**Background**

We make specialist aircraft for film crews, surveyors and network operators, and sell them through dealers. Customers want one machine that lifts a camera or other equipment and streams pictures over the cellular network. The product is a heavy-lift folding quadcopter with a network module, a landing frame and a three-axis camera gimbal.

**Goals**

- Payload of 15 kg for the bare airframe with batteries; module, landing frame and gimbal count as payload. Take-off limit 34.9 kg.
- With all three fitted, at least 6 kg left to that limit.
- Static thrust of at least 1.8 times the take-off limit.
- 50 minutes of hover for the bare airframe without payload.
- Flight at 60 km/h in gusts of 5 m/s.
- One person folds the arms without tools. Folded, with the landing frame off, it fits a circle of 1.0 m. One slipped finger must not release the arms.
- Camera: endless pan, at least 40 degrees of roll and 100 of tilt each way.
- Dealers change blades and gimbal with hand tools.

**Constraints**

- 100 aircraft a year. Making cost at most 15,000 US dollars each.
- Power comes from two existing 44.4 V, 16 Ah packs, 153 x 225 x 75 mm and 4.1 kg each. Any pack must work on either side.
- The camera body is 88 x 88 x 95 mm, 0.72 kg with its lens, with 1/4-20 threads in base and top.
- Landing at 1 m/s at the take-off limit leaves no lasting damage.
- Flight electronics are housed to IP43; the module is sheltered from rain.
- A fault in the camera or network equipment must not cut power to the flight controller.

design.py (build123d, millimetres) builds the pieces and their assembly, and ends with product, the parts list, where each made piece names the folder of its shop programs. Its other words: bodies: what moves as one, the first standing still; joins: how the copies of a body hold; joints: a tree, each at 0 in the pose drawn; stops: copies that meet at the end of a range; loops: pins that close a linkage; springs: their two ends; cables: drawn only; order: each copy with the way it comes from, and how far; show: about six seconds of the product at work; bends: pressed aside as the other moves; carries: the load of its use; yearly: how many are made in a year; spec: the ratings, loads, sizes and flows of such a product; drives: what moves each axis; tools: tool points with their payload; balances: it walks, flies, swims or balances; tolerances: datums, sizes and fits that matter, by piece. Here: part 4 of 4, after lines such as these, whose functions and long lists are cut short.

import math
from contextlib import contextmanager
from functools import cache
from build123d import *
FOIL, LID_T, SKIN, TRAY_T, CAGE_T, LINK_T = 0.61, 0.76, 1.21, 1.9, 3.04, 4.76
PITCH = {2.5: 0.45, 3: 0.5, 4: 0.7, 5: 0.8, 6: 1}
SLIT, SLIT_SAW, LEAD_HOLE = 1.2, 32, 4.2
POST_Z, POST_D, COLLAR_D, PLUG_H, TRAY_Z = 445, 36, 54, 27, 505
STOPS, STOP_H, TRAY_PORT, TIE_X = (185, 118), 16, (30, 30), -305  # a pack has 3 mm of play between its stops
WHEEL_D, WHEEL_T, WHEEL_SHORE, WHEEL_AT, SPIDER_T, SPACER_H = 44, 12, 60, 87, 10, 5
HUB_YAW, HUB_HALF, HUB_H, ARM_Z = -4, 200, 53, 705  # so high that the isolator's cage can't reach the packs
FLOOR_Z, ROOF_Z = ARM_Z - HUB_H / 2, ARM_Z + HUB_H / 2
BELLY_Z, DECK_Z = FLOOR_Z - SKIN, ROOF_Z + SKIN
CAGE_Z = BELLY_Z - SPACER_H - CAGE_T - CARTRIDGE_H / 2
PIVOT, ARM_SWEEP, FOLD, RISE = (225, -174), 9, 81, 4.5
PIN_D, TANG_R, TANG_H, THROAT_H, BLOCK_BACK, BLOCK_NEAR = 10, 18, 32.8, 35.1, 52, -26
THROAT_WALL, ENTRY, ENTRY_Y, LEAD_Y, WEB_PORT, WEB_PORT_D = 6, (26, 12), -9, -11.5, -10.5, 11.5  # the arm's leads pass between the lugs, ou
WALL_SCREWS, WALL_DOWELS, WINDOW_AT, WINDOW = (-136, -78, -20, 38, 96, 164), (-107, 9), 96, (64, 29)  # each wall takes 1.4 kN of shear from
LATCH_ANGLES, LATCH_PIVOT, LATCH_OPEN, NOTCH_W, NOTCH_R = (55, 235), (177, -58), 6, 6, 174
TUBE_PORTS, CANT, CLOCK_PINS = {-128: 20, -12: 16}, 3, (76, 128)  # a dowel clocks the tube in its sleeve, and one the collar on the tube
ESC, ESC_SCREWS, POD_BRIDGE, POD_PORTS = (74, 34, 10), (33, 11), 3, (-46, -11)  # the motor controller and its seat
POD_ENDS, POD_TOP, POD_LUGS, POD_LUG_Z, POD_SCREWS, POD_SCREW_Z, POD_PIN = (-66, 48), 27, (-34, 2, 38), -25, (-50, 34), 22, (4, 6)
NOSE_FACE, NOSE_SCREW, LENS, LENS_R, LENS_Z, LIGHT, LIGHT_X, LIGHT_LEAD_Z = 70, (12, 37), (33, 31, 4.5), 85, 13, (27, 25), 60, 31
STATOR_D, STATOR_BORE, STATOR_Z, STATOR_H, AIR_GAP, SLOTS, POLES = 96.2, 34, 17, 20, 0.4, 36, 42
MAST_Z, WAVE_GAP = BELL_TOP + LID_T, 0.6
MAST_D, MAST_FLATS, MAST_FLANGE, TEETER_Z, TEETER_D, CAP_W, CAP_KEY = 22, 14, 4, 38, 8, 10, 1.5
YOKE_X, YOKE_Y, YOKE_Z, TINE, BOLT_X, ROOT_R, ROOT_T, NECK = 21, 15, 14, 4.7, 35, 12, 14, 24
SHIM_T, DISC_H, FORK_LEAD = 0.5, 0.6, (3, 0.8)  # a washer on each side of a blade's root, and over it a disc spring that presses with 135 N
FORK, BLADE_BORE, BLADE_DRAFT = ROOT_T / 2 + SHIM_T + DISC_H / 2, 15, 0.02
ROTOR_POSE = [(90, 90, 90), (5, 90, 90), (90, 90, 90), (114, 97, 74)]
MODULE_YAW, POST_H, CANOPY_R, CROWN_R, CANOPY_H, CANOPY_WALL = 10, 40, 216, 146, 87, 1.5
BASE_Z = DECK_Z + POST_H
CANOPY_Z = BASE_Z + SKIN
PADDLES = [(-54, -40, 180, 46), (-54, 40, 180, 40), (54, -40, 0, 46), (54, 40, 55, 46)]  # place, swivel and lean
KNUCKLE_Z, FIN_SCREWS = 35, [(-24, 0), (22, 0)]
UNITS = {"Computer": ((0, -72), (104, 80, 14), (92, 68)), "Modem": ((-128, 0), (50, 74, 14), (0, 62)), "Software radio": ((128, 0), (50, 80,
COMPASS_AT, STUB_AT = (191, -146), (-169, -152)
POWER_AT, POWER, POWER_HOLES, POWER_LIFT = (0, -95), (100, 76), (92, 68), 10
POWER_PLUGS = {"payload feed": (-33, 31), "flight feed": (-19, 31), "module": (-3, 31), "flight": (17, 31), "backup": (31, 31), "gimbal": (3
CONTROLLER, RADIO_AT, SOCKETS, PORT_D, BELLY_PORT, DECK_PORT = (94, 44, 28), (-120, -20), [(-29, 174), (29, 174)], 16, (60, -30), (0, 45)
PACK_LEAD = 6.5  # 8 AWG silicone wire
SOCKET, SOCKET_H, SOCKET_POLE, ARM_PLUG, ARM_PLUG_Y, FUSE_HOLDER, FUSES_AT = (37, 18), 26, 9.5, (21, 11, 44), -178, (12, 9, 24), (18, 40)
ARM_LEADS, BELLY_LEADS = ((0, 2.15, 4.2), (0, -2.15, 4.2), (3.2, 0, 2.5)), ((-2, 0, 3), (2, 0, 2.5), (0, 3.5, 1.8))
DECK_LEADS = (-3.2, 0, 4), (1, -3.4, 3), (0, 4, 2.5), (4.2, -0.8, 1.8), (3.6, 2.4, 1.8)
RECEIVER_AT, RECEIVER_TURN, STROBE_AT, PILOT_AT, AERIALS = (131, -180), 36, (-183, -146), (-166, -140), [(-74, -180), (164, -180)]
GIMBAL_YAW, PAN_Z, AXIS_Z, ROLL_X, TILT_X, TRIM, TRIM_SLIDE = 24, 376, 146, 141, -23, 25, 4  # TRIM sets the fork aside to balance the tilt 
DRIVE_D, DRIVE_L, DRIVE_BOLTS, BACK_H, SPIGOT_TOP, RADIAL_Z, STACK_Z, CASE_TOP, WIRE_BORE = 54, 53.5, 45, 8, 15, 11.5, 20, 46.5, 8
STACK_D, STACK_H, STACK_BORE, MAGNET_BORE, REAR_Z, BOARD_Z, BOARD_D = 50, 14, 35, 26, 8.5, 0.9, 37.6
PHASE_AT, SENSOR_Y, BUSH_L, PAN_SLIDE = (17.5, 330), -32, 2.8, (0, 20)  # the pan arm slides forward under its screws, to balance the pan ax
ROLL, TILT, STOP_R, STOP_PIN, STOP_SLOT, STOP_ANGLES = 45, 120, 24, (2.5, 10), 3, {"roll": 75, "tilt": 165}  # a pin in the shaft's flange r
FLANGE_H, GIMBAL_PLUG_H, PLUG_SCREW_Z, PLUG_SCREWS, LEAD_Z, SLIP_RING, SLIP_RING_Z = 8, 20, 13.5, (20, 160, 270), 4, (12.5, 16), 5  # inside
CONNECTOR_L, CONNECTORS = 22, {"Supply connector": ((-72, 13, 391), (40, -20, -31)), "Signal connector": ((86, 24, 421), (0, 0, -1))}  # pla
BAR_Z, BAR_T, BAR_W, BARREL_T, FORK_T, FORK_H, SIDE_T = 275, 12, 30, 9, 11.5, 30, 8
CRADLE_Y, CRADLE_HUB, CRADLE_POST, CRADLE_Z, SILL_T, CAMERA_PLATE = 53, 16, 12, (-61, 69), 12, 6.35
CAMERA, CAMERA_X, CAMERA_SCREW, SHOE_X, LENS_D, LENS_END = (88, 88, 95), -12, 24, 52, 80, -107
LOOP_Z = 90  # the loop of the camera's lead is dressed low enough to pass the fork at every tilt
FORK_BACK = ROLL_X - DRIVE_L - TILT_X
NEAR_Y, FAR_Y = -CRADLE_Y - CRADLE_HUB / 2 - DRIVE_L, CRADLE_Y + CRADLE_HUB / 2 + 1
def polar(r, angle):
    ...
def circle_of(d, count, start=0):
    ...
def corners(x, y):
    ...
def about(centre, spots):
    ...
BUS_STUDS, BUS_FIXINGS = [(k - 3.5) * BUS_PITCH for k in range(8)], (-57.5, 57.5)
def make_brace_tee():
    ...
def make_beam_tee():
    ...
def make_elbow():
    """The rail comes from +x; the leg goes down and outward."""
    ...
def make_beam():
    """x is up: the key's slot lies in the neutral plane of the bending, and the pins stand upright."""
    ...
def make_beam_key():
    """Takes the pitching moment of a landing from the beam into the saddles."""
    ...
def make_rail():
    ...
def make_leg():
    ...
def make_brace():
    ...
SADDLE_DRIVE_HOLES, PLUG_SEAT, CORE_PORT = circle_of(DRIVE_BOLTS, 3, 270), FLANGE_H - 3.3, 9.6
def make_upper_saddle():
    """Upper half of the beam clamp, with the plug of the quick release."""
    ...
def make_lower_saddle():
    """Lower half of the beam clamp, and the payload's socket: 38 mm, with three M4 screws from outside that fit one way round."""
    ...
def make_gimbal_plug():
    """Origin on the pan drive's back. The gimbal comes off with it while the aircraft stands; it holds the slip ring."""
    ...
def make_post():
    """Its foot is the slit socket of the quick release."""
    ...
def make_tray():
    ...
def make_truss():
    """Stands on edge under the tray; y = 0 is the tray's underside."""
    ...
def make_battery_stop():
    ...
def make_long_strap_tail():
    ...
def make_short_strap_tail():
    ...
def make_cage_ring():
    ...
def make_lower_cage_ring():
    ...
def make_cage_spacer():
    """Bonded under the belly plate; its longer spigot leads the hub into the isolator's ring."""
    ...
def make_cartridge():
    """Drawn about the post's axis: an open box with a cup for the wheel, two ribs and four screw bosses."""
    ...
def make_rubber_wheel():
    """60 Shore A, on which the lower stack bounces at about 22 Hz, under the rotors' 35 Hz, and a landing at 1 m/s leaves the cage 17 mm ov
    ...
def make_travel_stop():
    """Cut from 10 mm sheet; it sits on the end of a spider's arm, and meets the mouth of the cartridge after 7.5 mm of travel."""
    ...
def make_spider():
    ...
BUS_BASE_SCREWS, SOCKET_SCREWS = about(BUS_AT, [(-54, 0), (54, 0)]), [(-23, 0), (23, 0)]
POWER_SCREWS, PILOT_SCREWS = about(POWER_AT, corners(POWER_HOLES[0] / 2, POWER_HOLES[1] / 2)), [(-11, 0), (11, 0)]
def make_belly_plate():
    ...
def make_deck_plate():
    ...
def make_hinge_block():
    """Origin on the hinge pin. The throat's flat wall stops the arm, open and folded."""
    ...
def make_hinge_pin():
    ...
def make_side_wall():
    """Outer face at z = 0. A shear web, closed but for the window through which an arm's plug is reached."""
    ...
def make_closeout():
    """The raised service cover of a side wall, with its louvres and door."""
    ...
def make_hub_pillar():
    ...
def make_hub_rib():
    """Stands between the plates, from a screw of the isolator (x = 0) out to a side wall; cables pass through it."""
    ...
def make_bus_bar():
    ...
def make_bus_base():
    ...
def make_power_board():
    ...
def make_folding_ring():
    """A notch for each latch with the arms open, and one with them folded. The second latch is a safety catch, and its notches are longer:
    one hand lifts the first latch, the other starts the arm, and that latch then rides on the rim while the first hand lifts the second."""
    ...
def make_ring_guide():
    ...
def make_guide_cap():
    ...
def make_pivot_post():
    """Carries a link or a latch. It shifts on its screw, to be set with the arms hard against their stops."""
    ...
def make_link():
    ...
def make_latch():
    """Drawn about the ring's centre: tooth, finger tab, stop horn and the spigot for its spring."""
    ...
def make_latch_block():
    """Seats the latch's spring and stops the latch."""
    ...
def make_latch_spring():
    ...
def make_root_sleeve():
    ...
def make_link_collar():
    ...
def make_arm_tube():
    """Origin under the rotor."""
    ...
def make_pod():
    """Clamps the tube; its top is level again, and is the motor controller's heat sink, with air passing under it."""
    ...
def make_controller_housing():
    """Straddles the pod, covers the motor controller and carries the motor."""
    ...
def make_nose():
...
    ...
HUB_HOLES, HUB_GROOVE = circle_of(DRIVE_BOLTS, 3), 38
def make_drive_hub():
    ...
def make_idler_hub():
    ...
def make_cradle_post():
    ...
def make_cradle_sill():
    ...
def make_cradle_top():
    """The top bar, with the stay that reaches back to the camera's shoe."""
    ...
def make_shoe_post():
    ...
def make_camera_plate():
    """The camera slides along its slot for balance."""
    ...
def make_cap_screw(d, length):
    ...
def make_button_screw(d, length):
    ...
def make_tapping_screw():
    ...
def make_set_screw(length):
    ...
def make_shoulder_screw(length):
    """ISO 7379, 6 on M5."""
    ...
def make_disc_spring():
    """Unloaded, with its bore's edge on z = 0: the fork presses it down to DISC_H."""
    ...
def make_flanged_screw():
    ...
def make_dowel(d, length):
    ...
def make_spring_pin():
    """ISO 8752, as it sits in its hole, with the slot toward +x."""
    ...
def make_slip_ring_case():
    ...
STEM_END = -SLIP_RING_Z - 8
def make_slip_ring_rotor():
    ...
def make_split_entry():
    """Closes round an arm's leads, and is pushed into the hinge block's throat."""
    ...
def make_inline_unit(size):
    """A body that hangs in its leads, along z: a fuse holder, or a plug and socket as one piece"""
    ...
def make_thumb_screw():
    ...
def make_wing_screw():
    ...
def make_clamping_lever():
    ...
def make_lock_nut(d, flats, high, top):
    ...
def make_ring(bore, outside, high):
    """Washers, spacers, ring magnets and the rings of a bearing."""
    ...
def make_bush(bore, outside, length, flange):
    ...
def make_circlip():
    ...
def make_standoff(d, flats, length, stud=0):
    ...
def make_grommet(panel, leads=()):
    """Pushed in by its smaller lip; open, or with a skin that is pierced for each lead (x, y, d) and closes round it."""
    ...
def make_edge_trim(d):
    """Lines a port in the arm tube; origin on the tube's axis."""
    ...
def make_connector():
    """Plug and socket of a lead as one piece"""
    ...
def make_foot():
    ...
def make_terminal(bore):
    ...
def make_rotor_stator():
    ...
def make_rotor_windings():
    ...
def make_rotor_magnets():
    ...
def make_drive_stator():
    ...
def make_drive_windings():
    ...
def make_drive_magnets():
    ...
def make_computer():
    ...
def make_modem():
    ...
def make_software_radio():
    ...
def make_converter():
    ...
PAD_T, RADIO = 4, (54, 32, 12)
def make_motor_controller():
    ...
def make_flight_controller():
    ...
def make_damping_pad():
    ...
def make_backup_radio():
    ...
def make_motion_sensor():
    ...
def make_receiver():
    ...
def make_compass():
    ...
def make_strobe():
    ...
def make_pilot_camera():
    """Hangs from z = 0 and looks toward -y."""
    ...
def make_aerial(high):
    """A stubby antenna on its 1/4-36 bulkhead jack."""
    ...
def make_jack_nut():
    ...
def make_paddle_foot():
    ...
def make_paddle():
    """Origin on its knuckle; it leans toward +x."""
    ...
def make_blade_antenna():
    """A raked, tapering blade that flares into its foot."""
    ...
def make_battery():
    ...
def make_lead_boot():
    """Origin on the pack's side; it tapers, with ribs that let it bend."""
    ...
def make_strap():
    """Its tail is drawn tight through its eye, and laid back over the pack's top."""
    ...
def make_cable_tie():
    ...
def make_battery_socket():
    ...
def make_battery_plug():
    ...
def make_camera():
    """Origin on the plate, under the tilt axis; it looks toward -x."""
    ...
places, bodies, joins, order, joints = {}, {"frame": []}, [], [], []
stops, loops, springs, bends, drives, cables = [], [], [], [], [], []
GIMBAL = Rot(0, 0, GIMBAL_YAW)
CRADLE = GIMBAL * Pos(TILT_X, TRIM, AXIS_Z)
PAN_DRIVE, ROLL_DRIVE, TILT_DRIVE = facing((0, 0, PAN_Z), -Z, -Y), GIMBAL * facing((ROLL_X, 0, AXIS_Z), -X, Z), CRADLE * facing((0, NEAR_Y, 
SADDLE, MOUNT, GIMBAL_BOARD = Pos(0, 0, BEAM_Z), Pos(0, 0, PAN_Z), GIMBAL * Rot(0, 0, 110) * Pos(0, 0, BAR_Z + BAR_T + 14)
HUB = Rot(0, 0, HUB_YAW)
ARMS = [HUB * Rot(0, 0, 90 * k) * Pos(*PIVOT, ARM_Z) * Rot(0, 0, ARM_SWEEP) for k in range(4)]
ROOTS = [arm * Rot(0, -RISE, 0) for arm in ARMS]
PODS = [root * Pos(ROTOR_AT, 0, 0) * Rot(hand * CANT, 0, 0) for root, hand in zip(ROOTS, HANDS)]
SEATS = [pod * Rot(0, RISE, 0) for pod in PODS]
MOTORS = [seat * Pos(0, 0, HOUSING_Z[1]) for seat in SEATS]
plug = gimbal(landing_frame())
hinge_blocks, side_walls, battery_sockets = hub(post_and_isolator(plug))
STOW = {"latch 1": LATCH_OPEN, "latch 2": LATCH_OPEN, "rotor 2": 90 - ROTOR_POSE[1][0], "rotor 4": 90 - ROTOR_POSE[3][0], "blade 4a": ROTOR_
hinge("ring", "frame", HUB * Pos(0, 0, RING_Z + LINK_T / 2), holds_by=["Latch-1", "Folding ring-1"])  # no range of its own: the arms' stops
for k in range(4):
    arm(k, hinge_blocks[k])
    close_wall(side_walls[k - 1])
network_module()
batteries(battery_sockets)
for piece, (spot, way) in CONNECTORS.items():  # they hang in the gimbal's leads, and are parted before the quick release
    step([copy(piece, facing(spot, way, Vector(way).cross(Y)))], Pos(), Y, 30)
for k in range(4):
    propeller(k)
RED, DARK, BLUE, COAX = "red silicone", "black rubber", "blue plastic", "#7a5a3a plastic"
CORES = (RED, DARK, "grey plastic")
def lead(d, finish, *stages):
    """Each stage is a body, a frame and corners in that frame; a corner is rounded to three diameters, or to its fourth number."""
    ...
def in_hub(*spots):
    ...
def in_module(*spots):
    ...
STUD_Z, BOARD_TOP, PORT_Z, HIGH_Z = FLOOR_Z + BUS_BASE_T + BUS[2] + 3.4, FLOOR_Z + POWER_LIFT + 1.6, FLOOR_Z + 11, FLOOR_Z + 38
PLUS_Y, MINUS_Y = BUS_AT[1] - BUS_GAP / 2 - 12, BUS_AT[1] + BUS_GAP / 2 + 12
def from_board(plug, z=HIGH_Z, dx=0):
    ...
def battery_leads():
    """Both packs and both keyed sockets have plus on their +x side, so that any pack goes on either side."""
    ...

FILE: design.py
def arm_leads(k):
    """From the bus to the arm's plug, and on through the hinge: they pass between the lugs and bend round the outside of the pin, where nothing closes on them.
    Folding draws 16 mm from the slack that lies in the tube."""
    name, side, pod, seat = f"arm {k + 1}", HUB * Rot(0, 0, 90 * k), PODS[k], SEATS[k]
    low, high, under = FLOOR_Z + 9, ARM_Z + 5.5, ARM_Z - 5.5
    x = BUS_STUDS[(4, 5, 2, 3)[k]]
    plus = [(x, PLUS_Y, STUD_Z)] + [[(x, 29, STUD_Z), (40, 28, low), (74, 28, low), (74, -100, high)], [(x, 40, STUD_Z), (45, 36, low), (105, 36, low), (130, 62, high)],
                                    [(x, 40, STUD_Z), (-42, 36, low), (-71, 36, low), (-71, 120, under)], [(x, 29, STUD_Z), (-40, 28, low), (-80, 28, low), (-110, 10, high), (-110, -58, high)]][k]
    x = BUS_STUDS[(7, 6, 0, 1)[k]]
    minus = [(x, MINUS_Y, STUD_Z)] + [[(x, 143, STUD_Z), (75, 143, low), (124, 143, low), (124, -60, low), (62, -110, under)], [(x, 149, STUD_Z), (60, 149, low), (132, 149, low), (132, 58, under)],
                                      [(x, 136, STUD_Z)], [(x, 149, STUD_Z), (-60, 149, low), (-132, 149, low), (-132, 30, under), (-132, -58, under)]][k]
    signal = [[(47, -8, PORT_Z), (78.5, -8, PORT_Z), (78.5, -90, ARM_Z)], [(47, 10, PORT_Z), (110, 10, PORT_Z), (138, 58, ARM_Z)], [(-47, 10, PORT_Z), (-77, 10, PORT_Z), (-77, 120, ARM_Z)],
              [(-47, 2, PORT_Z), (-70, 2, PORT_Z), (-100, -10, ARM_Z), (-100, -58, ARM_Z)]][k]
    port, *_, return_port = TUBE_PORTS
    inner, outer = WINDOW_AT - ARM_PLUG[2] / 2, WINDOW_AT + ARM_PLUG[2] / 2
    for (y, z, d), s, pole, finish, start in zip(ARM_LEADS, (3.5, -3.5, 0), (high, under, ARM_Z), (RED, DARK, DARK), (plus, minus, signal)):
        lead(d, finish, in_hub(*start), ("frame", side, (inner - 15, -156, pole), (inner - 15, ARM_PLUG_Y, pole), (inner, ARM_PLUG_Y, pole)))
        lead(d, finish, ("frame", side, (outer, ARM_PLUG_Y, pole), (outer + 12, ARM_PLUG_Y, pole), (PIVOT[0] - 40, PIVOT[1] + LEAD_Y + y, ARM_Z + 1.1 * z), (PIVOT[0] - TANG_R + 1, PIVOT[1] + LEAD_Y + y, ARM_Z + 1.1 * z)),
             (name, ARMS[k], (0, LEAD_Y + y, z), (36, LEAD_Y + y, z)),
             (name, pod, (-370, 12 + s, 0), (-300, -12 + s, 0), (-220, s, -10), (port - 26.5, s, -6), (port + 4.5, s, 22.4), (-96, s, 22.6)), (name, seat, (-75, s, 30), (-ESC[0] / 2, s, 30)))
    for s in (-3.6, 0, 3.6):
        lead(3.5, DARK, (name, MOTORS[k], (-39, s, STATOR_Z - 3), (-45, s, 3), (-62, s, 0.5), (-80, s, -5)),
             (name, pod, (-94, s, 27), (port + 3, s, 26.2), (port - 25.5, s, 1), (port - 25.5, s, -15.5), (return_port, s, -15.5)), (name, seat, (POD_PORTS[1], s, POD_TOP)))
    for finish, s in ((RED, -0.8), (DARK, 0.8)):
        lead(1.3, finish, (name, seat, (ESC[0] / 2, s, LIGHT_LEAD_Z), (55.5, s, LIGHT_LEAD_Z), (55.5, s, LENS_Z + 3), (LIGHT_X, s, LENS_Z + 3)))


def video_lead(k, *way):
    """From the computer down through the deck."""
    spot = about(DECK_PORT, [DECK_LEADS[3 + k][:2]])[0]
    return in_module((30 - 10 * k, -32, 8), (30 - 10 * k, -10, 8)), in_hub((*spot, CANOPY_Z + 12), (*spot, ROOF_Z - 6 - k), *way)


def hub_leads():
    top, (rx, ry) = FLOOR_Z + PAD_T + 14, RADIO_AT
    supply, data, compass, *_ = about(DECK_PORT, [spot[:2] for spot in DECK_LEADS])
    y, z = FUSES_AT[0], FLOOR_Z + FUSES_AT[1]
    for feed, side in (("payload feed", -1), ("flight feed", 1)):
        x, minus = side * BUS_STUDS[-2], side * BUS_STUDS[4]
        lead(3, RED, in_hub((x, PLUS_Y, STUD_Z), (x, 54, STUD_Z), (x, 38, z), (x, y + FUSE_HOLDER[2] / 2, z)))
        lead(3, RED, in_hub(*from_board(feed, z, -2), (x, -8, z), (x, y - FUSE_HOLDER[2] / 2, z)))
        lead(3, DARK, in_hub(*from_board(feed, z + 3.5, 2), (side * 13, 0, z + 3.5), (side * 13, 100, z + 3.5), (minus, 143, z + 3.5), (minus, 143, STUD_Z), (minus, MINUS_Y, STUD_Z)))
    for plug in ("flight", "backup"):
        x = POWER_PLUGS[plug][0]
        lead(3, DARK, in_hub(*from_board(plug, FLOOR_Z + 30), (x, -46, FLOOR_Z + 30), (x, -33, PORT_Z), (x, -22, PORT_Z)))
    lead(2.5, DARK, in_hub(*from_board("strobe"), (-80, -140, HIGH_Z), (*STROBE_AT, HIGH_Z), (*STROBE_AT, DECK_Z)))
    lead(2.5, DARK, in_hub(*from_board("pilot", FLOOR_Z + 32), (-60, -140, FLOOR_Z + 32), (PILOT_AT[0], PILOT_AT[1] - 1, FLOOR_Z + 16), (PILOT_AT[0], PILOT_AT[1] - 1, BELLY_Z)))
    lead(1.8, COAX, *video_lead(0, (0, -10, ROOF_Z - 6), (-80, -125, ROOF_Z - 6), (PILOT_AT[0], PILOT_AT[1] + 1.5, FLOOR_Z + 22), (PILOT_AT[0], PILOT_AT[1] + 1.5, BELLY_Z)))
    lead(2.5, DARK, in_hub((*RECEIVER_AT, DECK_Z), (*RECEIVER_AT, HIGH_Z + 4), (55, -70, HIGH_Z + 4), (40, -14, HIGH_Z + 4), (40, -14, top)))
    lead(2.5, DARK, in_hub((rx + RADIO[0] / 2, ry, FLOOR_Z + 7), (-70, ry, FLOOR_Z + 7), (-60, -10, PORT_Z), (-47, -10, PORT_Z)))
    for x, (ax, ay) in zip((rx + 12, rx - 12), AERIALS):
        lead(1.8, COAX, in_hub((x, ry - RADIO[1] / 2, FLOOR_Z + 7), (x, -70, FLOOR_Z + 7), (-80, -95, FLOOR_Z + 7), (-80, -150, FLOOR_Z + 12), *[(150, -160, FLOOR_Z + 14)] * (ax > 0), (ax, ay, FLOOR_Z + 16), (ax, ay, BELLY_Z + 8)))
    lead(4, DARK, in_hub(*from_board("module"), (*supply, HIGH_Z), (*supply, CANOPY_Z + 15)), in_module((5, 78, 14)))
    lead(3, BLUE, in_hub((data[0], 22, PORT_Z), (*data, PORT_Z), (*data, CANOPY_Z + 12)), in_module((10, -32, 10)))
    lead(2.5, DARK, in_module((*COMPASS_AT, 0), (*COMPASS_AT, -11)), in_hub((115, -15, BASE_Z - 9), (45, 40, BASE_Z - 18), (*compass, BASE_Z - 20), (*compass, FLOOR_Z + 28), (8, 30, FLOOR_Z + 28), (8, 19, FLOOR_Z + 28)))


def module_leads():
    x, y = MODULE_PORT
    lead(3, DARK, in_module((-20, 78, 8), (-20, -32, 8)))
    for side in (-1, 1):
        lead(3, DARK, in_module((side * 37, 100, 8), (side * 60, 100, 8), (side * 60, 20, 8), (side * 103, 20, 8)))
        lead(3, BLUE, in_module((side * 52, -50, 8), (side * 70, -50, 8), (side * 70, -20, 8), (side * 103, -20, 8)))
    for (px, py, *_), port in zip(PADDLES, (-24, 24, -8, 8)):
        lead(1.8, COAX, in_module((px, py, CANOPY_H + FOIL - 9), (px, py, 58), (-120, port, 40), (-120, port, 14)))
    lead(2.8, COAX, in_module((0, 0, CANOPY_H + FOIL - 14), (0, 0, 50), (120, 0, 40), (120, 0, 16)))
    lead(1.8, COAX, in_module((*STUB_AT, -8), (*STUB_AT, -14.2), (-60, -10, -22), (x, y - 4, -16), (x, y - 4, 30), (120, 20, 30), (120, 20, 16)))


def in_plug(*spots):
    return "frame", MOUNT, *spots


def gimbal_supply():
    """Down beside the post to the gimbal's plug, through the slip ring, and on through the pan drive's shaft to the gimbal board."""
    (x, y), (tx, ty), z = BELLY_PORT, TRAY_PORT, PAN_Z + LEAD_Z
    routes = ((RED, (*from_board("gimbal", HIGH_Z - 4), (56, -120, HIGH_Z - 4)), HIGH_Z - 4, [(20, 62, 445, 12), (-100, 34, 425, 10)], [(-46, 0, z, 20), (-15, 0, z, 3), (-11, 0, PAN_Z - BOARD_Z)]),
              (DARK, [(47, -17, PORT_Z)], PORT_Z, [(68, 24, 464, 25)], [(78, 16, 392, 15), (50, 0, z, 26), (15, 0, z)]))
    for (s, _, d), (spot, way), (finish, start, high, sag, rest) in zip(BELLY_LEADS, CONNECTORS.values(), routes):
        before, into, out = (tuple(Vector(spot) + Vector(way).normalized() * along) for along in (-21, -CONNECTOR_L / 2, CONNECTOR_L / 2))
        lead(d, finish, in_hub(*start, (x + s, y, high), (x + s, y, CAGE_Z - 10)), ("frame", Pos(), (tx + s, ty, CAGE_Z - 40), (tx + s, ty, TRAY_Z - 30), *sag, (*before, 15), into))
        lead(d, finish, ("frame", Pos(), out, *rest))
    _, s, d = BELLY_LEADS[2]  # the video lead joins the black one at its plug
    lead(d, DARK, *video_lead(1, (20, 28, ROOF_Z - 7), (x, y + s, ROOF_Z - 7), (x, y + s, CAGE_Z - 10)), ("frame", Pos(), (tx, ty + s, CAGE_Z - 40), (tx, ty + s, TRAY_Z - 30), (68, 26.2, 464, 25), (before[0], before[1] + 2.2, before[2], 15), into))
    top, stem = SLIP_RING_Z + SLIP_RING[1], SLIP_RING_Z + STEM_END
    for (net, pad), s, finish in zip(DRIVE_PADS.items(), (1, 0, -1), CORES):
        lead(0.9, finish, ("frame", PAN_DRIVE, (*pad, BOARD_Z)), in_plug((-CORE_PORT, -s, LEAD_Z), (-CORE_PORT, -s, top + 4), (-3, -s, top + 4), (-3, -s, top)))
    for s, finish in ((-1, BLUE), (0, COAX), (1, BLUE)):
        lead(0.9, finish, in_plug((15, s, LEAD_Z), (CORE_PORT, s, LEAD_Z), (CORE_PORT, s, top + 4), (3, s, top + 4), (3, s, top)))
    for net, core, finish in zip(("+12V", "GND", "PAN", "CAN_L", "CAN_H"), circle_of(2.6, 5, 18), (*CORES, BLUE, BLUE)):
        lead(0.9, finish, ("pan", MOUNT, (*core, stem), (*core, -DRIVE_L)), ("pan", GIMBAL_BOARD, (*GIMBAL_PADS[net], 8), (*GIMBAL_PADS[net], 1.6)))
    for body, drive in (("frame", PAN_DRIVE), ("pan", ROLL_DRIVE), ("roll", TILT_DRIVE)):
        for s in (-1, 0, 1):
            lead(1, RED, (body, drive * Rot(0, 0, PHASE_AT[1]), (16.2, s, BOARD_Z + 1.6), (16.2, s, 6), (19, s, 12), (19.5, s, STACK_Z - 3.5)))


def down_the_arm(s, shift=Pos()):
    groove = BAR_Z + BAR_T - 5
    return [("pan", shift * GIMBAL, (9, GROOVE_Y + s, groove), (77, 10 + s, groove - 1), (120.5, 10 + s, 207), (122 + s, 11, 194), (128 + s, 24, 188), (ROLL_X + 4.6, 36, 172 + s), (ROLL_X + 4.6, 34, AXIS_Z + s))]


def along_the_fork(s, shift=Pos()):
    front = FORK_BACK - FORK_T - 2
    return [("pan", shift * GIMBAL, (ROLL_X + 4.6, 0, AXIS_Z + s)), ("roll", shift * CRADLE, (front, -TRIM, s), (front, NEAR_Y - 3.6, s), (50, NEAR_Y - 4.4, s))]


def gimbal_leads():
    """Three twisted cores to the roll drive and three to the tilt drive; a supply lead and a coaxial one for the camera, and a four-core lead for the motion sensor."""
    for net, finish, shift in zip(DRIVE_PADS, CORES, (Pos(0.5, -0.5, 0), Pos(0, 0.5, -0.5), Pos(-0.5, 0, 0.5))):
        pad = DRIVE_PADS[net]
        for body, drive, signal, way in (("pan", ROLL_DRIVE, "ROLL", down_the_arm(-2.2, shift)), ("roll", TILT_DRIVE, "TILT", down_the_arm(0, shift) + along_the_fork(-1.1, shift))):
            lead(0.9, finish, ("pan", GIMBAL_BOARD, (*FEED_PADS.get(net, GIMBAL_PADS[signal]), 0)), *way, (body, drive, (pad[0], pad[1] + 6, -3.5), (*pad, BOARD_Z)))
    (x, z), (x0, z0), y, sill = polar(40, HUB_GROOVE), polar(9, HUB_GROOVE), NEAR_Y + DRIVE_L + 3, CRADLE_Z[0]
    lead(2, DARK, ("pan", GIMBAL_BOARD, (*FEED_PADS["GND"], 0)), *down_the_arm(2.2), *along_the_fork(1.1), ("roll", CRADLE, (0, NEAR_Y - 4.4, 1.1)), ("tilt", CRADLE, (0, y - 18, 0), (x0, y, z0), (x, y, z), (x + 1, y, z + 10)))
    lead(6, DARK, ("tilt", CRADLE, (x + 1, y, z + 10), (36, -52, 76, 35), (28, -18, LOOP_Z, 40), (14, 28, LOOP_Z, 22), (14, 28, CRADLE_Z[0] + CAMERA_PLATE + CAMERA[2])))  # its sleeved end
    shift, beside = Pos(0.9, 0, -1.4), Pos(0, 1.3, 0)
    lead(0.9, COAX, ("pan", MOUNT, (0, 0, SLIP_RING_Z + STEM_END)), ("pan", GIMBAL_BOARD, (0, 0, -6)), *down_the_arm(2.2, shift), *along_the_fork(1.1, shift), ("roll", CRADLE, (0.9, NEAR_Y - 4.4, -1)),
         ("tilt", CRADLE, (0.9, y - 18, -1), (x0 + 1, y + 1, z0 - 1), (x + 1, y + 1, z), (x + 2, y + 1, z + 10)))
    lead(1.4, DARK, ("pan", GIMBAL_BOARD, (*SENSOR_PADS["+3V3"], 0)), *down_the_arm(0, beside), *along_the_fork(0, beside), ("roll", CRADLE, (-1.3, NEAR_Y - 4.4, 0)),
         ("tilt", CRADLE, (-1.3, y - 18, 0), (x0, y - 1.5, z0 - 1.5), (x - 5, y - 1, z - 4), (x + 2, y - 1, -10), (20, -CRADLE_Y, sill + 1.5), (20, SENSOR_Y, sill + 1.5), (7, SENSOR_Y, sill + 1.5)))


battery_leads()
for k in range(4):
    arm_leads(k)
hub_leads()
module_leads()
gimbal_supply()
gimbal_leads()

ALU, HARD, SHEET, BLACK = "aluminium 6061-T6", "aluminium 7075-T6", "aluminium 5052-H32", "black anodised"
MADE = {
    (ALU, BLACK): ["Brace tee", "Beam tee", "Elbow", "Upper saddle", "Lower saddle", "Post", "Side wall", "Hub pillar", "Hub rib", "Bearing spacer", "Latch block", "Link collar", "Pod", "Controller housing", "Motor base", "Bell",
                   "Bumper cap", "Module pillar", "Drive back", "Drive case", "Drive shaft", "Pan drum", "Pan arm", "Fork beam", "Motor side", "Idler side", "Drive hub", "Idler hub", "Cradle post", "Cradle sill",
                   "Cradle top", "Shoe post", "Camera plate", "Cage ring", "Lower cage ring", "Cage spacer", "Gimbal plug", "Brace", "Battery stop"],
    (HARD, BLACK): ["Beam", "Beam key", "Rail", "Leg", "Tray", "Truss", "Spider", "Belly plate", "Deck plate", "Hinge block", "Folding ring", "Link", "Latch", "Root sleeve", "Arm tube", "Mast", "Yoke", "Blade bush", "Ground plane", "Module base"],
    (SHEET, BLACK): ["Bell lid"],
    ("stainless steel 420", "stainless steel"): ["Motor shaft"],
    ("stainless steel 420", "blackened steel"): ["Hinge pin"],
    ("stainless steel 303", "blackened steel"): ["Teeter pin", "Pivot post"],
    ("stainless steel 304", "stainless steel"): ["Latch spring"],
    ("brass C360", "brass"): ["Bus bar"],
    ("acetal (POM)", "black plastic"): ["Ring guide", "Guide cap", "Bus base"],
    ("ASA", "black plastic"): ["Closeout", "Nose", "Fairing", "Canopy"],
    ("PA6-GF30", "black plastic"): ["Cartridge"],
    ("PA6-GF30", "#26282b plastic"): ["Right blade", "Left blade"],
    ("acrylic", "white plastic"): ["Lens"],
    ("rubber NR", "black rubber"): ["Rubber wheel"],
    ("rubber EPDM", "black rubber"): ["Bumper", "Long strap tail", "Short strap tail", "Travel stop"],
    ("FR4", "green"): ["Power board", "Light board", "Drive board", "Gimbal board"],
}


def thread(male, d, start, end, pitch=None):
    return {"male": male, "d": d, "pitch": pitch or PITCH[d], "from": list(start), "to": list(end)}


def sockets_under(spots, d=3, depth=7):
    return [thread(False, d, (x, y, 0), (x, y, depth)) for x, y in spots]


def bought(name, material, finish, grams, *threads, **more):
    return {"bought": name, "material": material, "finish": finish, "grams": grams, **({"threads": list(threads)} if threads else {}), **more}


def module_unit(name, words, grams):
    pitch = UNITS[name][2]
    return bought(words, "aluminium", "dark grey paint", grams, *sockets_under(corners(pitch[0] / 2, pitch[1] / 2)))


ROTOR_MOTOR = "frameless outrunner motor 96 x 20, 36 slots, 42 poles, 115 KV, 50 V, 8 N m peak"

DRIVE_MOTOR = "frameless gimbal motor, stator 50 x 14, 18 slots, 20 poles, 12 V, 8 ohm, 0.35 N m at 1 A"
SLIP_RING_UNIT = "capsule slip ring 12.5 x 16, stem 5, eight ways of 3 A and one coaxial"
PADDLE_UNIT, JACK = "5G paddle antenna with friction knuckle, SMA bulkhead", 25.4 / 36
pieces = {name: {"folder": name.lower().replace(" ", "_"), "material": material, "finish": finish} for (material, finish), names in MADE.items() for name in names}
# Screws in metal go in with medium thread locker, except at the terminals, which have spring washers; thumb and wing screws have a locking patch; units in plastic cases have brass inserts.
for name in places:
    for start, standard in (("Screw M", "ISO4762"), ("Button screw M", "ISO7380"), ("Set screw M", "ISO4026"), ("Lock nut M", "ISO7040"), ("Dowel", "ISO2338")):
        if name.startswith(start):
            pieces[name] = {"bought": f"{standard} {name.split()[-1]}", "finish": "blackened steel"}
pieces |= {f"Bearing {size} {ring} ring": {"bought": f"BEARING {size}", "clearance": "C3"} for size in ("6901", "6802", "688") for ring in ("inner", "outer")}
pieces |= {
    "Bearing 6806 inner ring": bought("thin section bearing 30 x 42 x 7, radial, 2.9 kN", "bearing steel", "steel", 9),
    "Bearing 6806 outer ring": bought("thin section bearing 30 x 42 x 7, radial, 2.9 kN", "bearing steel", "steel", 15),
    "Tapping screw": {"bought": "TAPPING 2.9x13", "finish": "blackened steel"},
    "Blade screw": bought("shoulder screw 6 x 25, M5, ISO 7379, 12.9", "alloy steel 12.9", "blackened steel", 9, thread(True, 5, (0, 0, -2.4), (0, 0, -9.5))),
    "Spring pin": bought("slotted spring pin ISO 8752 6 x 35, heavy duty, 26.04 kN", "spring steel", "black zinc flake", 4.6),
    "Wheel screw": bought("shoulder screw 6 x 12, M5, ISO 7379, 12.9", "alloy steel 12.9", "blackened steel", 6.5, thread(True, 5, (0, 0, -2.4), (0, 0, -9.5))),
    "Thumb screw": bought("knurled thumb screw M4 x 12, with collar, head 16 x 9.5, with locking patch", "stainless steel 303", "blackened steel", 8.7, thread(True, 4, (0, 0, 0), (0, 0, -12))),
    "Wing screw": bought("wing screw M4 x 12, wings 32, with locking patch", "stainless steel 304", "blackened steel", 5, thread(True, 4, (0, 0, 0), (0, 0, -12))),
    "Clamping lever": bought("clamping lever M5 x 16 with long collar, lever 45 mm, zinc", "zinc die casting", "black paint", 37, thread(True, 5, (0, 0, 0), (0, 0, -16))),
    "Camera screw": bought("socket cap screw 1/4-20 UNC x 7/16", "stainless steel 304", "stainless steel", 5, thread(True, 6.35, (0, 0, 0), (0, 0, -11.1), 1.27)),
    "Shoe screw": bought("socket cap screw 1/4-20 UNC x 1 1/2", "stainless steel 304", "blackened steel", 11, thread(True, 6.35, (0, 0, -12), (0, 0, -38.1), 1.27)),
    "Jack nut": bought("SMA jack nut 1/4-36, 8 across flats", "brass", "brass", 0.4, thread(False, 6.35, (0, 0, 0), (0, 0, 2), JACK)),
    "Large washer M5": bought("large washer M5, 5.3 x 15 x 1.2, DIN 9021", "stainless steel 304", "blackened steel", 1.5),
    "Large washer M4": bought("large washer M4, 4.3 x 12 x 1, ISO 7093", "stainless steel 304", "blackened steel", 0.8),
    "Nut washer": bought("thick washer M5, 5.3 x 10 x 2, aluminium", "aluminium", BLACK, 0.3),
    "Disc spring": bought("stainless disc spring 16 x 8.2 x 0.4, 0.9 high", "stainless spring steel", "stainless steel", 0.45, flexible=True),
    "Wave washer": bought("bearing preload wave washer 23.7 x 19.5 x 0.2, 50 N at 0.6 high", "stainless spring steel", "stainless steel", 0.25, flexible=True),
    "Terminal washer": bought("conical spring washer M5, 5.3 x 11 x 1.2, DIN 6796, drawn flat", "spring steel", "zinc steel", 0.7),
    "Flanged screw": bought("flanged button head screw M4 x 16, ISO 7380-2, 10.9", "alloy steel 10.9", "blackened steel", 2.1, thread(True, 4, (0, 0, 0), (0, 0, -16))),
    "Slip ring case": bought(SLIP_RING_UNIT, "PA6", "black plastic", 4),
    "Slip ring rotor": bought(SLIP_RING_UNIT, "PA6", "black plastic", 1),
    "Slip ring bush": bought("rubber bush 5 x 8 x 4", "rubber", "black rubber", 0.15),
    "Arm connector": bought("XT90 (2+2) keyed plug and socket, 90 A, with two signal contacts", "PA6", "yellow plastic", 15),
    "Flight fuse": bought("in-line holder with mini blade fuse 5 A, 58 V, breaks 1 kA", "PA6", "black plastic", 4),
    "Payload fuse": bought("in-line holder with mini blade fuse 15 A, 58 V, breaks 1 kA", "PA6", "black plastic", 4),
    "Blade washer": bought("ptfe-coated shim washer 8.2 x 20 x 0.5", "stainless steel 304", "dark grey paint", 1),
    "Hinge bush": bought("flanged plain bush 10 x 12 x 10, flange 18, plastic", "filled pa6 with solid lubricant", "dark grey plastic", 0.7),
    "Teeter bush": bought("flanged plain bush 8 x 10 x 7.5, flange 15, plastic", "filled pa6 with solid lubricant", "dark grey plastic", 0.45),
    "Circlip": bought("external circlip 15 x 1, DIN 471", "spring steel", "blackened steel", 0.7, flexible=True),
    "Encoder magnet": bought("ring magnet 18 x 12 x 3, magnetised across, neodymium", "neodymium magnet", "nickel", 3.2),
    "Board standoff": bought("brass board pillar, 10 long, tapped M3 right through", "brass", "brass", 1.6, thread(False, 3, (0, 0, 0), (0, 0, POWER_LIFT))),
    "Module post": bought("hexagon standoff M4 x 40, male-female, 7 across flats, aluminium", "aluminium", BLACK, 4.5, thread(True, 4, (0, 0, 0), (0, 0, -8)), thread(False, 4, (0, 0, POST_H), (0, 0, POST_H - 10))),
    **{f"{place} grommet": bought("push-in rubber grommet 16 x 12 with a skin, for panels of 1.2 to 1.5", "rubber", "black rubber", 1.4) for place in ("Belly", "Deck")},
    "Wall grommet": bought("split rubber cable entry 26 x 12 x 5.5, for three leads", "rubber", "black rubber", 1.6),
    "Module grommet": bought("push-in rubber grommet 16 x 12, for panels of 1.2 to 1.5", "rubber", "black rubber", 1.3),
    "Tray grommet": bought("push-in rubber grommet 16 x 12, for panels of 1.9", "rubber", "black rubber", 1.3),
    "Port liner": bought("rubber cable bush 10 x 11.5 x 4", "rubber", "black rubber", 0.2),
    **{f"Edge trim {d}": bought(f"rubber grommet strip 0.6 thick, cut to line a {d} mm hole", "rubber", "black rubber", 0.1) for d in TUBE_PORTS.values()},
    "Board bush": bought("rubber cable bush 4.2 x 8 x 2.8", "rubber", "black rubber", 0.1),
    "Supply connector": bought("XT30 plug and socket in heat-shrink sleeve, 15 A", "PA6", "red plastic", 2.5),
    "Signal connector": bought("four-pole plug and socket with a coaxial contact, in heat-shrink sleeve", "PA6", "black plastic", 2),
    "Lead sleeve": bought("rubber cable bush 3.1 x 4.2 x 12", "rubber", "black rubber", 0.1),
    "Cable tie": bought("nylon tie 4.8 x 300, tail uncut", "PA6", "black plastic", 2, flexible=True),
    "Foot": bought("round tube plug for 16 x 1 tube", "TPE", "black rubber", 2),
    "Battery terminal": bought("tubular ring terminal M5, 10 mm2, tinned copper", "copper", "tin", 2),
    "Ring terminal": bought("tubular ring terminal M5, 4 mm2, tinned copper", "copper", "tin", 1.7),
    "Rotor stator": bought(ROTOR_MOTOR, "laminated silicon steel on an aluminium carrier", "steel", 220),
    "Rotor windings": bought(ROTOR_MOTOR, "copper, varnished", "copper", 115),
    "Rotor magnets": bought(ROTOR_MOTOR, "steel ring with neodymium magnets", "nickel", 150),
    "Drive stator": bought(DRIVE_MOTOR, "laminated silicon steel", "steel", 69.3),
    "Drive windings": bought(DRIVE_MOTOR, "copper, potted", "copper", 43),
    "Drive magnets": bought(DRIVE_MOTOR, "steel ring with neodymium magnets", "nickel", 48.8),
    "Motor controller": bought("sensorless motor controller 12S, 80 A, 120 A peak, coated, with CAN and 12 V light output", "aluminium", "dark grey paint", 65),
    "Flight controller": bought("flight controller with three motion sensors and two supply inputs, 5 V 3 W", "aluminium", "dark grey paint", 75),
    "Motion sensor": bought("potted six-axis motion sensor, I2C, 3.3 V 10 mA", "epoxy", "black plastic", 2),
    "Damping pad": bought("self-adhesive damping foam pad 94 x 44 x 4", "foam", "dark grey plastic", 3),
    "Backup radio": bought("telemetry radio 900 MHz, 5 V 2 W", "aluminium", "dark grey paint", 25),
    "Satellite receiver": bought("satellite receiver with helix antenna, 5 V 1 W", "ABS", "black plastic", 70, *sockets_under(corners(12, 0))),
    "Compass": bought("second satellite receiver with compass, 5 V 0.5 W", "ABS", "black plastic", 25, *sockets_under(corners(9, 0))),
    "Strobe": bought("anti-collision strobe 12 V 3 W", "PC", "#cfd8de plastic", 14, *sockets_under(corners(0, 8))),
    "Pilot camera": bought("pilot's camera with bracket and coaxial video output, 12 V 2 W", "ABS", "black plastic", 35, *sockets_under(PILOT_SCREWS, depth=-7)),
    "Stub antenna": bought("stub antenna 26 mm, SMA bulkhead", "ABS", "black plastic", 6, thread(True, 6.35, (0, 0, 0), (0, 0, -8), JACK)),
    "Short antenna": bought("stub antenna 14 mm, SMA bulkhead", "ABS", "black plastic", 4, thread(True, 6.35, (0, 0, 0), (0, 0, -8), JACK)),
    "Paddle foot": bought(PADDLE_UNIT, "brass", "black plastic", 9, thread(True, 6.35, (0, 0, 0), (0, 0, -9), JACK)),
    "Paddle": bought(PADDLE_UNIT, "ABS", "black plastic", 22),
    "Blade antenna": bought("aviation band blade antenna, 305 mm", "glass-fibre composite", "white paint", 150, *sockets_under(FIN_SCREWS, 4)),
    "Computer": module_unit("Computer", "edge computer 12 V 20 W with heat sink, fan and two video inputs", 180),
    "Modem": module_unit("Modem", "5G modem 12 V 6 W, four antenna ports", 70),
    "Software radio": module_unit("Software radio", "software-defined radio 12 V 4 W", 80),
    "Converter": module_unit("Converter", "DC converter 36 to 75 V in, 12 V 60 W out", 95),
    "Battery": bought("lithium polymer pack 12S 44.4 V 16 Ah, with protection and thermistor", "ABS", "#232426 plastic", 4100),
    "Lead boot": bought("ribbed rubber cable boot 28 x 16 x 58, for an 11 mm lead", "rubber", "black rubber", 10),
    "Battery strap": bought("hook-and-loop cinch strap 20 x 650, with eye", "fabric", "black fabric", 12, flexible=True),
    "Battery socket": bought("QS10 anti-spark panel socket, angled, 180 A", "PA6", "black plastic", 30, *sockets_under(SOCKET_SCREWS, depth=5)),
    "Battery plug": bought("QS10 anti-spark plug, 180 A", "PA6", "black plastic", 24),
    "Camera": bought("box camera 12 V 8 W with coaxial video output and 12 to 35 mm zoom lens", "magnesium", "black paint", 715, thread(False, 6.35, (CAMERA_SCREW, 0, 0), (CAMERA_SCREW, 0, 7.5), 1.27),
                     thread(False, 6.35, (SHOE_X, 0, CAMERA[2]), (SHOE_X, 0, CAMERA[2] - 7.5), 1.27)),
}

OPEN = {f"blade {k + 1}{letter}": fold for k, (_, *folds) in enumerate(ROTOR_POSE) for letter, fold in zip("ab", folds)}


def spun(turns):
    return {f"rotor {k + 1}": 360 * turns for k in range(4)}


if __name__ == "__main__":
    assembly = Compound(children=[
        *[at * make_beam() for at in places["Beam"]],  # Beam
        *[at * make_beam_key() for at in places["Beam key"]],  # Beam key
        *[at * make_spring_pin() for at in places["Spring pin"]],  # Spring pin
        *[at * make_beam_tee() for at in places["Beam tee"]],  # Beam tee
        *[at * make_rail() for at in places["Rail"]],  # Rail
        *[at * make_cap_screw(3, 10) for at in places["Screw M3x10"]],  # Screw M3x10
        *[at * make_elbow() for at in places["Elbow"]],  # Elbow
        *[at * make_leg() for at in places["Leg"]],  # Leg
        *[at * make_thumb_screw() for at in places["Thumb screw"]],  # Thumb screw
        *[at * make_brace() for at in places["Brace"]],  # Brace
        *[at * make_brace_tee() for at in places["Brace tee"]],  # Brace tee
        *[at * make_foot() for at in places["Foot"]],  # Foot
        *[at * make_cable_tie() for at in places["Cable tie"]],  # Cable tie
        *[at * make_drive_case() for at in places["Drive case"]],  # Drive case
        *[at * make_drive_stator() for at in places["Drive stator"]],  # Drive stator
        *[at * make_drive_windings() for at in places["Drive windings"]],  # Drive windings
        *[at * make_ring(34.2, 42, 7) for at in places["Bearing 6806 outer ring"]],  # Bearing 6806 outer ring
        *[at * make_ring(30, 34, 7) for at in places["Bearing 6806 inner ring"]],  # Bearing 6806 inner ring
        *[at * make_drive_shaft() for at in places["Drive shaft"]],  # Drive shaft
        *[at * make_drive_magnets() for at in places["Drive magnets"]],  # Drive magnets
        *[at * make_drive_back() for at in places["Drive back"]],  # Drive back
        *[at * make_button_screw(3, 6) for at in places["Button screw M3x6"]],  # Button screw M3x6
        *[at * make_ring(18.3, 24, 5) for at in places["Bearing 6802 outer ring"]],  # Bearing 6802 outer ring
        *[at * make_ring(15, 17.9, 5) for at in places["Bearing 6802 inner ring"]],  # Bearing 6802 inner ring
        *[at * make_circlip() for at in places["Circlip"]],  # Circlip
        *[at * make_ring(12, 18, 3) for at in places["Encoder magnet"]],  # Encoder magnet
        *[at * make_drive_board() for at in places["Drive board"]],  # Drive board
        *[at * make_ring(4.2, 7.96, BUSH_L) for at in places["Board bush"]],  # Board bush
        *[at * make_ring(3.1, LEAD_HOLE - 0.04, 12) for at in places["Lead sleeve"]],  # Lead sleeve
        *[at * make_lower_saddle() for at in places["Lower saddle"]],  # Lower saddle
        *[at * make_gimbal_plug() for at in places["Gimbal plug"]],  # Gimbal plug
        *[at * make_slip_ring_case() for at in places["Slip ring case"]],  # Slip ring case
        *[at * make_slip_ring_rotor() for at in places["Slip ring rotor"]],  # Slip ring rotor
        *[at * make_ring(4.9, WIRE_BORE - 0.04, 4) for at in places["Slip ring bush"]],  # Slip ring bush
        *[at * make_button_screw(4, 16) for at in places["Button screw M4x16"]],  # Button screw M4x16
        *[at * make_dowel(*STOP_PIN) for at in places["Dowel 2.5x10"]],  # Dowel 2.5x10
        *[at * make_upper_saddle() for at in places["Upper saddle"]],  # Upper saddle
        *[at * make_cap_screw(4, 25) for at in places["Screw M4x25"]],  # Screw M4x25
        *[at * make_pan_drum() for at in places["Pan drum"]],  # Pan drum
        *[at * make_gimbal_board() for at in places["Gimbal board"]],  # Gimbal board
        *[at * make_pan_arm() for at in places["Pan arm"]],  # Pan arm
        *[at * make_cap_screw(3, 50) for at in places["Screw M3x50"]],  # Screw M3x50
        *[at * make_cap_screw(3, 12) for at in places["Screw M3x12"]],  # Screw M3x12
        *[at * make_fork_beam() for at in places["Fork beam"]],  # Fork beam
        *[at * make_motor_side() for at in places["Motor side"]],  # Motor side
        *[at * make_drive_hub() for at in places["Drive hub"]],  # Drive hub
        *[at * make_cradle_post() for at in places["Cradle post"]],  # Cradle post
        *[at * make_set_screw(20) for at in places["Set screw M4x20"]],  # Set screw M4x20
        *[at * make_cradle_sill() for at in places["Cradle sill"]],  # Cradle sill
        *[at * make_motion_sensor() for at in places["Motion sensor"]],  # Motion sensor
        *[at * make_cap_screw(4, 14) for at in places["Screw M4x14"]],  # Screw M4x14
        *[at * make_idler_hub() for at in places["Idler hub"]],  # Idler hub
        *[at * make_set_screw(8) for at in places["Set screw M4x8"]],  # Set screw M4x8
        *[at * make_camera_plate() for at in places["Camera plate"]],  # Camera plate
        *[at * make_cap_screw(4, 12) for at in places["Screw M4x12"]],  # Screw M4x12
        *[at * make_cradle_top() for at in places["Cradle top"]],  # Cradle top
        *[at * make_button_screw(4, 12) for at in places["Button screw M4x12"]],  # Button screw M4x12
        *[at * make_idler_side() for at in places["Idler side"]],  # Idler side
        *[at * make_ring(11, 16, 5) for at in places["Bearing 688 outer ring"]],  # Bearing 688 outer ring
        *[at * make_ring(8, 10.6, 5) for at in places["Bearing 688 inner ring"]],  # Bearing 688 inner ring
        *[at * make_camera() for at in places["Camera"]],  # Camera
        *[at * make_cap_screw(6.35, 11.1) for at in places["Camera screw"]],  # Camera screw
        *[at * make_shoe_post() for at in places["Shoe post"]],  # Shoe post
        *[at * make_cap_screw(6.35, 38.1) for at in places["Shoe screw"]],  # Shoe screw
        *[at * make_post() for at in places["Post"]],  # Post
        *[at * make_clamping_lever() for at in places["Clamping lever"]],  # Clamping lever
        *[at * make_tray() for at in places["Tray"]],  # Tray
        *[at * make_grommet(TRAY_T) for at in places["Tray grommet"]],  # Tray grommet
        *[at * make_truss() for at in places["Truss"]],  # Truss
        *[at * make_cap_screw(3, 8) for at in places["Screw M3x8"]],  # Screw M3x8
        *[at * make_long_strap_tail() for at in places["Long strap tail"]],  # Long strap tail
        *[at * make_short_strap_tail() for at in places["Short strap tail"]],  # Short strap tail
        *[at * make_spider() for at in places["Spider"]],  # Spider
        *[at * make_travel_stop() for at in places["Travel stop"]],  # Travel stop
        *[at * make_cartridge() for at in places["Cartridge"]],  # Cartridge
        *[at * make_rubber_wheel() for at in places["Rubber wheel"]],  # Rubber wheel
        *[at * make_shoulder_screw(WHEEL_T) for at in places["Wheel screw"]],  # Wheel screw
        *[at * make_cage_ring() for at in places["Cage ring"]],  # Cage ring
        *[at * make_tapping_screw() for at in places["Tapping screw"]],  # Tapping screw
        *[at * make_cap_screw(4, 20) for at in places["Screw M4x20"]],  # Screw M4x20
        *[at * make_lower_cage_ring() for at in places["Lower cage ring"]],  # Lower cage ring
        *[at * make_cage_spacer() for at in places["Cage spacer"]],  # Cage spacer
        *[at * make_flanged_screw() for at in places["Flanged screw"]],  # Flanged screw
        *[at * make_dowel(4, 8) for at in places["Dowel 4x8"]],  # Dowel 4x8
        *[at * make_dowel(3, 6) for at in places["Dowel 3x6"]],  # Dowel 3x6
        *[at * make_belly_plate() for at in places["Belly plate"]],  # Belly plate
        *[at * make_hub_pillar() for at in places["Hub pillar"]],  # Hub pillar
        *[at * make_hub_rib() for at in places["Hub rib"]],  # Hub rib
        *[at * make_hinge_block() for at in places["Hinge block"]],  # Hinge block
        *[at * make_button_screw(4, 8) for at in places["Button screw M4x8"]],  # Button screw M4x8
        *[at * make_side_wall() for at in places["Side wall"]],  # Side wall
        *[at * make_split_entry() for at in places["Wall grommet"]],  # Wall grommet
        *[at * make_grommet(SKIN, BELLY_LEADS) for at in places["Belly grommet"]],  # Belly grommet
        *[at * make_bus_base() for at in places["Bus base"]],  # Bus base
        *[at * make_button_screw(3, 8) for at in places["Button screw M3x8"]],  # Button screw M3x8
        *[at * make_bus_bar() for at in places["Bus bar"]],  # Bus bar
        *[at * make_cap_screw(3, 14) for at in places["Screw M3x14"]],  # Screw M3x14
        *[at * make_terminal(PACK_LEAD + 0.2) for at in places["Battery terminal"]],  # Battery terminal
        *[at * make_terminal(4.4) for at in places["Ring terminal"]],  # Ring terminal
        *[at * make_ring(5.3, 11, 1.2) for at in places["Terminal washer"]],  # Terminal washer
        *[at * make_inline_unit(FUSE_HOLDER) for at in places["Payload fuse"]],  # Payload fuse
        *[at * make_inline_unit(FUSE_HOLDER) for at in places["Flight fuse"]],  # Flight fuse
        *[at * make_inline_unit(ARM_PLUG) for at in places["Arm connector"]],  # Arm connector
        *[at * make_standoff(3, 5.5, POWER_LIFT) for at in places["Board standoff"]],  # Board standoff
        *[at * make_power_board() for at in places["Power board"]],  # Power board
        *[at * make_damping_pad() for at in places["Damping pad"]],  # Damping pad
        *[at * make_flight_controller() for at in places["Flight controller"]],  # Flight controller
        *[at * make_backup_radio() for at in places["Backup radio"]],  # Backup radio
        *[at * make_battery_socket() for at in places["Battery socket"]],  # Battery socket
        *[at * make_aerial(26) for at in places["Stub antenna"]],  # Stub antenna
        *[at * make_aerial(14) for at in places["Short antenna"]],  # Short antenna
        *[at * make_jack_nut() for at in places["Jack nut"]],  # Jack nut
        *[at * make_pilot_camera() for at in places["Pilot camera"]],  # Pilot camera
        *[at * make_cap_screw(4, 16) for at in places["Screw M4x16"]],  # Screw M4x16
        *[at * make_deck_plate() for at in places["Deck plate"]],  # Deck plate
        *[at * make_grommet(SKIN, DECK_LEADS) for at in places["Deck grommet"]],  # Deck grommet
        *[at * make_receiver() for at in places["Satellite receiver"]],  # Satellite receiver
        *[at * make_strobe() for at in places["Strobe"]],  # Strobe
        *[at * make_latch_block() for at in places["Latch block"]],  # Latch block
        *[at * make_latch_spring() for at in places["Latch spring"]],  # Latch spring
        *[at * make_pivot_post() for at in places["Pivot post"]],  # Pivot post
        *[at * make_latch() for at in places["Latch"]],  # Latch
        *[at * make_ring(4.3, 12, 1) for at in places["Large washer M4"]],  # Large washer M4
        *[at * make_closeout() for at in places["Closeout"]],  # Closeout
        *[at * make_ring_guide() for at in places["Ring guide"]],  # Ring guide
        *[at * make_folding_ring() for at in places["Folding ring"]],  # Folding ring
        *[at * make_guide_cap() for at in places["Guide cap"]],  # Guide cap
        *[at * make_button_screw(4, 20) for at in places["Button screw M4x20"]],  # Button screw M4x20
        *[at * make_root_sleeve() for at in places["Root sleeve"]],  # Root sleeve
        *[at * make_bush(PIN_D, 12, 10, 18) for at in places["Hinge bush"]],  # Hinge bush
        *[at * make_ring(10, WEB_PORT_D - 0.04, 4) for at in places["Port liner"]],  # Port liner
        *[at * make_arm_tube() for at in places["Arm tube"]],  # Arm tube
        *[at * make_link_collar() for at in places["Link collar"]],  # Link collar
        *[at * make_edge_trim(20) for at in places["Edge trim 20"]],  # Edge trim 20
        *[at * make_edge_trim(16) for at in places["Edge trim 16"]],  # Edge trim 16
        *[at * make_fairing() for at in places["Fairing"]],  # Fairing
        *[at * make_pod() for at in places["Pod"]],  # Pod
        *[at * make_motor_controller() for at in places["Motor controller"]],  # Motor controller
        *[at * make_button_screw(3, 16) for at in places["Button screw M3x16"]],  # Button screw M3x16
        *[at * make_ring(19.5, 23.7, WAVE_GAP + 0.2) for at in places["Wave washer"]],  # Wave washer
        *[at * make_motor_base() for at in places["Motor base"]],  # Motor base
        *[at * make_ring(16.2, 24, 6) for at in places["Bearing 6901 outer ring"]],  # Bearing 6901 outer ring
        *[at * make_ring(12, 15.8, 6) for at in places["Bearing 6901 inner ring"]],  # Bearing 6901 inner ring
        *[at * make_bearing_spacer() for at in places["Bearing spacer"]],  # Bearing spacer
        *[at * make_rotor_stator() for at in places["Rotor stator"]],  # Rotor stator
        *[at * make_rotor_windings() for at in places["Rotor windings"]],  # Rotor windings
        *[at * make_bell() for at in places["Bell"]],  # Bell
        *[at * make_rotor_magnets() for at in places["Rotor magnets"]],  # Rotor magnets
        *[at * make_motor_shaft() for at in places["Motor shaft"]],  # Motor shaft
        *[at * make_ring(5.3, 15, 1.2) for at in places["Large washer M5"]],  # Large washer M5
        *[at * make_button_screw(5, 10) for at in places["Button screw M5x10"]],  # Button screw M5x10
        *[at * make_controller_housing() for at in places["Controller housing"]],  # Controller housing
        *[at * make_button_screw(4, 10) for at in places["Button screw M4x10"]],  # Button screw M4x10
        *[at * make_nose() for at in places["Nose"]],  # Nose
        *[at * make_cap_screw(3, 16) for at in places["Screw M3x16"]],  # Screw M3x16
        *[at * make_light_board() for at in places["Light board"]],  # Light board
        *[at * make_lens() for at in places["Lens"]],  # Lens
        *[at * make_hinge_pin() for at in places["Hinge pin"]],  # Hinge pin
        *[at * make_link() for at in places["Link"]],  # Link
        *[at * make_standoff(4, 7, POST_H, 8) for at in places["Module post"]],  # Module post
        *[at * make_module_base() for at in places["Module base"]],  # Module base
        *[at * make_grommet(SKIN) for at in places["Module grommet"]],  # Module grommet
        *[at * make_computer() for at in places["Computer"]],  # Computer
        *[at * make_modem() for at in places["Modem"]],  # Modem
        *[at * make_software_radio() for at in places["Software radio"]],  # Software radio
        *[at * make_converter() for at in places["Converter"]],  # Converter
        *[at * make_compass() for at in places["Compass"]],  # Compass
        *[at * make_module_pillar() for at in places["Module pillar"]],  # Module pillar
        *[at * make_canopy() for at in places["Canopy"]],  # Canopy
        *[at * make_ground_plane() for at in places["Ground plane"]],  # Ground plane
        *[at * make_blade_antenna() for at in places["Blade antenna"]],  # Blade antenna
        *[at * make_paddle_foot() for at in places["Paddle foot"]],  # Paddle foot
        *[at * make_paddle() for at in places["Paddle"]],  # Paddle
        *[at * make_battery() for at in places["Battery"]],  # Battery
        *[at * make_lead_boot() for at in places["Lead boot"]],  # Lead boot
        *[at * make_strap() for at in places["Battery strap"]],  # Battery strap
        *[at * make_battery_plug() for at in places["Battery plug"]],  # Battery plug
        *[at * make_battery_stop() for at in places["Battery stop"]],  # Battery stop
        *[at * make_connector() for at in places["Supply connector"]],  # Supply connector
        *[at * make_connector() for at in places["Signal connector"]],  # Signal connector
        *[at * make_bell_lid() for at in places["Bell lid"]],  # Bell lid
        *[at * make_mast() for at in places["Mast"]],  # Mast

        *[at * make_yoke() for at in places["Yoke"]],  # Yoke
        *[at * make_bush(TEETER_D, 10, 7.5, 15) for at in places["Teeter bush"]],  # Teeter bush
        *[at * make_teeter_pin() for at in places["Teeter pin"]],  # Teeter pin
        *[at * make_bumper() for at in places["Bumper"]],  # Bumper
        *[at * make_bumper_cap() for at in places["Bumper cap"]],  # Bumper cap
        *[at * make_wing_screw() for at in places["Wing screw"]],  # Wing screw
        *[at * make_left_blade() for at in places["Left blade"]],  # Left blade
        *[at * make_blade_bush() for at in places["Blade bush"]],  # Blade bush
        *[at * make_ring(8.2, 20, SHIM_T) for at in places["Blade washer"]],  # Blade washer
        *[at * make_set_screw(6) for at in places["Set screw M4x6"]],  # Set screw M4x6
        *[at * make_disc_spring() for at in places["Disc spring"]],  # Disc spring
        *[at * make_shoulder_screw(2 * (FORK + TINE)) for at in places["Blade screw"]],  # Blade screw
        *[at * make_ring(5.3, 10, 2) for at in places["Nut washer"]],  # Nut washer
        *[at * make_lock_nut(5, 8, 4.7, 6.2) for at in places["Lock nut M5"]],  # Lock nut M5
        *[at * make_right_blade() for at in places["Right blade"]],  # Right blade
    ])

product = {
    "name": "Heavy-lift folding quadcopter with camera gimbal",
    "yearly": 100,
    "pieces": pieces,
    "bodies": bodies,
    "joins": joins,
    "joints": joints,
    "stops": stops,
    "loops": loops,
    "springs": springs,
    "bends": bends,
    "drives": drives,
    # The rated 13.9 kg are what the bare airframe lifts with its batteries; with module, landing frame and gimbal on, 7.4 kg are left to the take-off limit
    "tools": [{"on": "Lower saddle-1", "at": [0, 0, PAN_Z], "payload_kg": 13.9}],
    "balances": True,
    "cables": cables,
    # The hub's bare shell is screwed together in a jig that holds each hinge block by its pin bore and throat, and the dowel holes are drilled and reamed through both pieces.
    # Its ten pieces are numbered inside, taken apart, cleared of chips and anodised, and they stay one set.
    # Both beam tees are likewise clamped on the beam, in a jig that holds the key's slot and the rails' bores level, and are drilled, reamed and numbered with it.
    "tolerances": {"together": [[plate, holder] for plate in ("Belly plate", "Deck plate") for holder in ("Hinge block", "Side wall")] + [["Beam", "Beam tee"]]},
    "order": order,
    "show": [
        {"move": {**STOW, "latch 2": 0}, "seconds": 0.4},
        {"move": {"arm 1": 1}, "seconds": 0.2},
        {"move": {"latch 2": LATCH_OPEN}, "seconds": 0.2},
        {"move": {"arm 1": FOLD}, "seconds": 1},
        {"move": {"arm 1": 0}, "seconds": 1},
        {"move": {"latch 1": 0, "latch 2": 0, **OPEN}, "seconds": 0.7},
        {"move": {**spun(2), "pan": -70, "tilt": 60}, "seconds": 1.3, "steady": True},
        {"move": {**spun(4), "pan": 50, "roll": 25, "tilt": -20}, "seconds": 1.3, "steady": True},
        {"move": {**spun(6), "pan": 0, "roll": 0, "tilt": 0}, "seconds": 1.3, "steady": True},
    ],
    "carries": [{"on": ["Lower saddle-1"], "newtons": 150}],
    # ip: that of the hub; the module's canopy only keeps the rain off, and the gimbal has no seals
    "spec": {"grams": 27500, "volts": 44.4, "ip": 43},
}
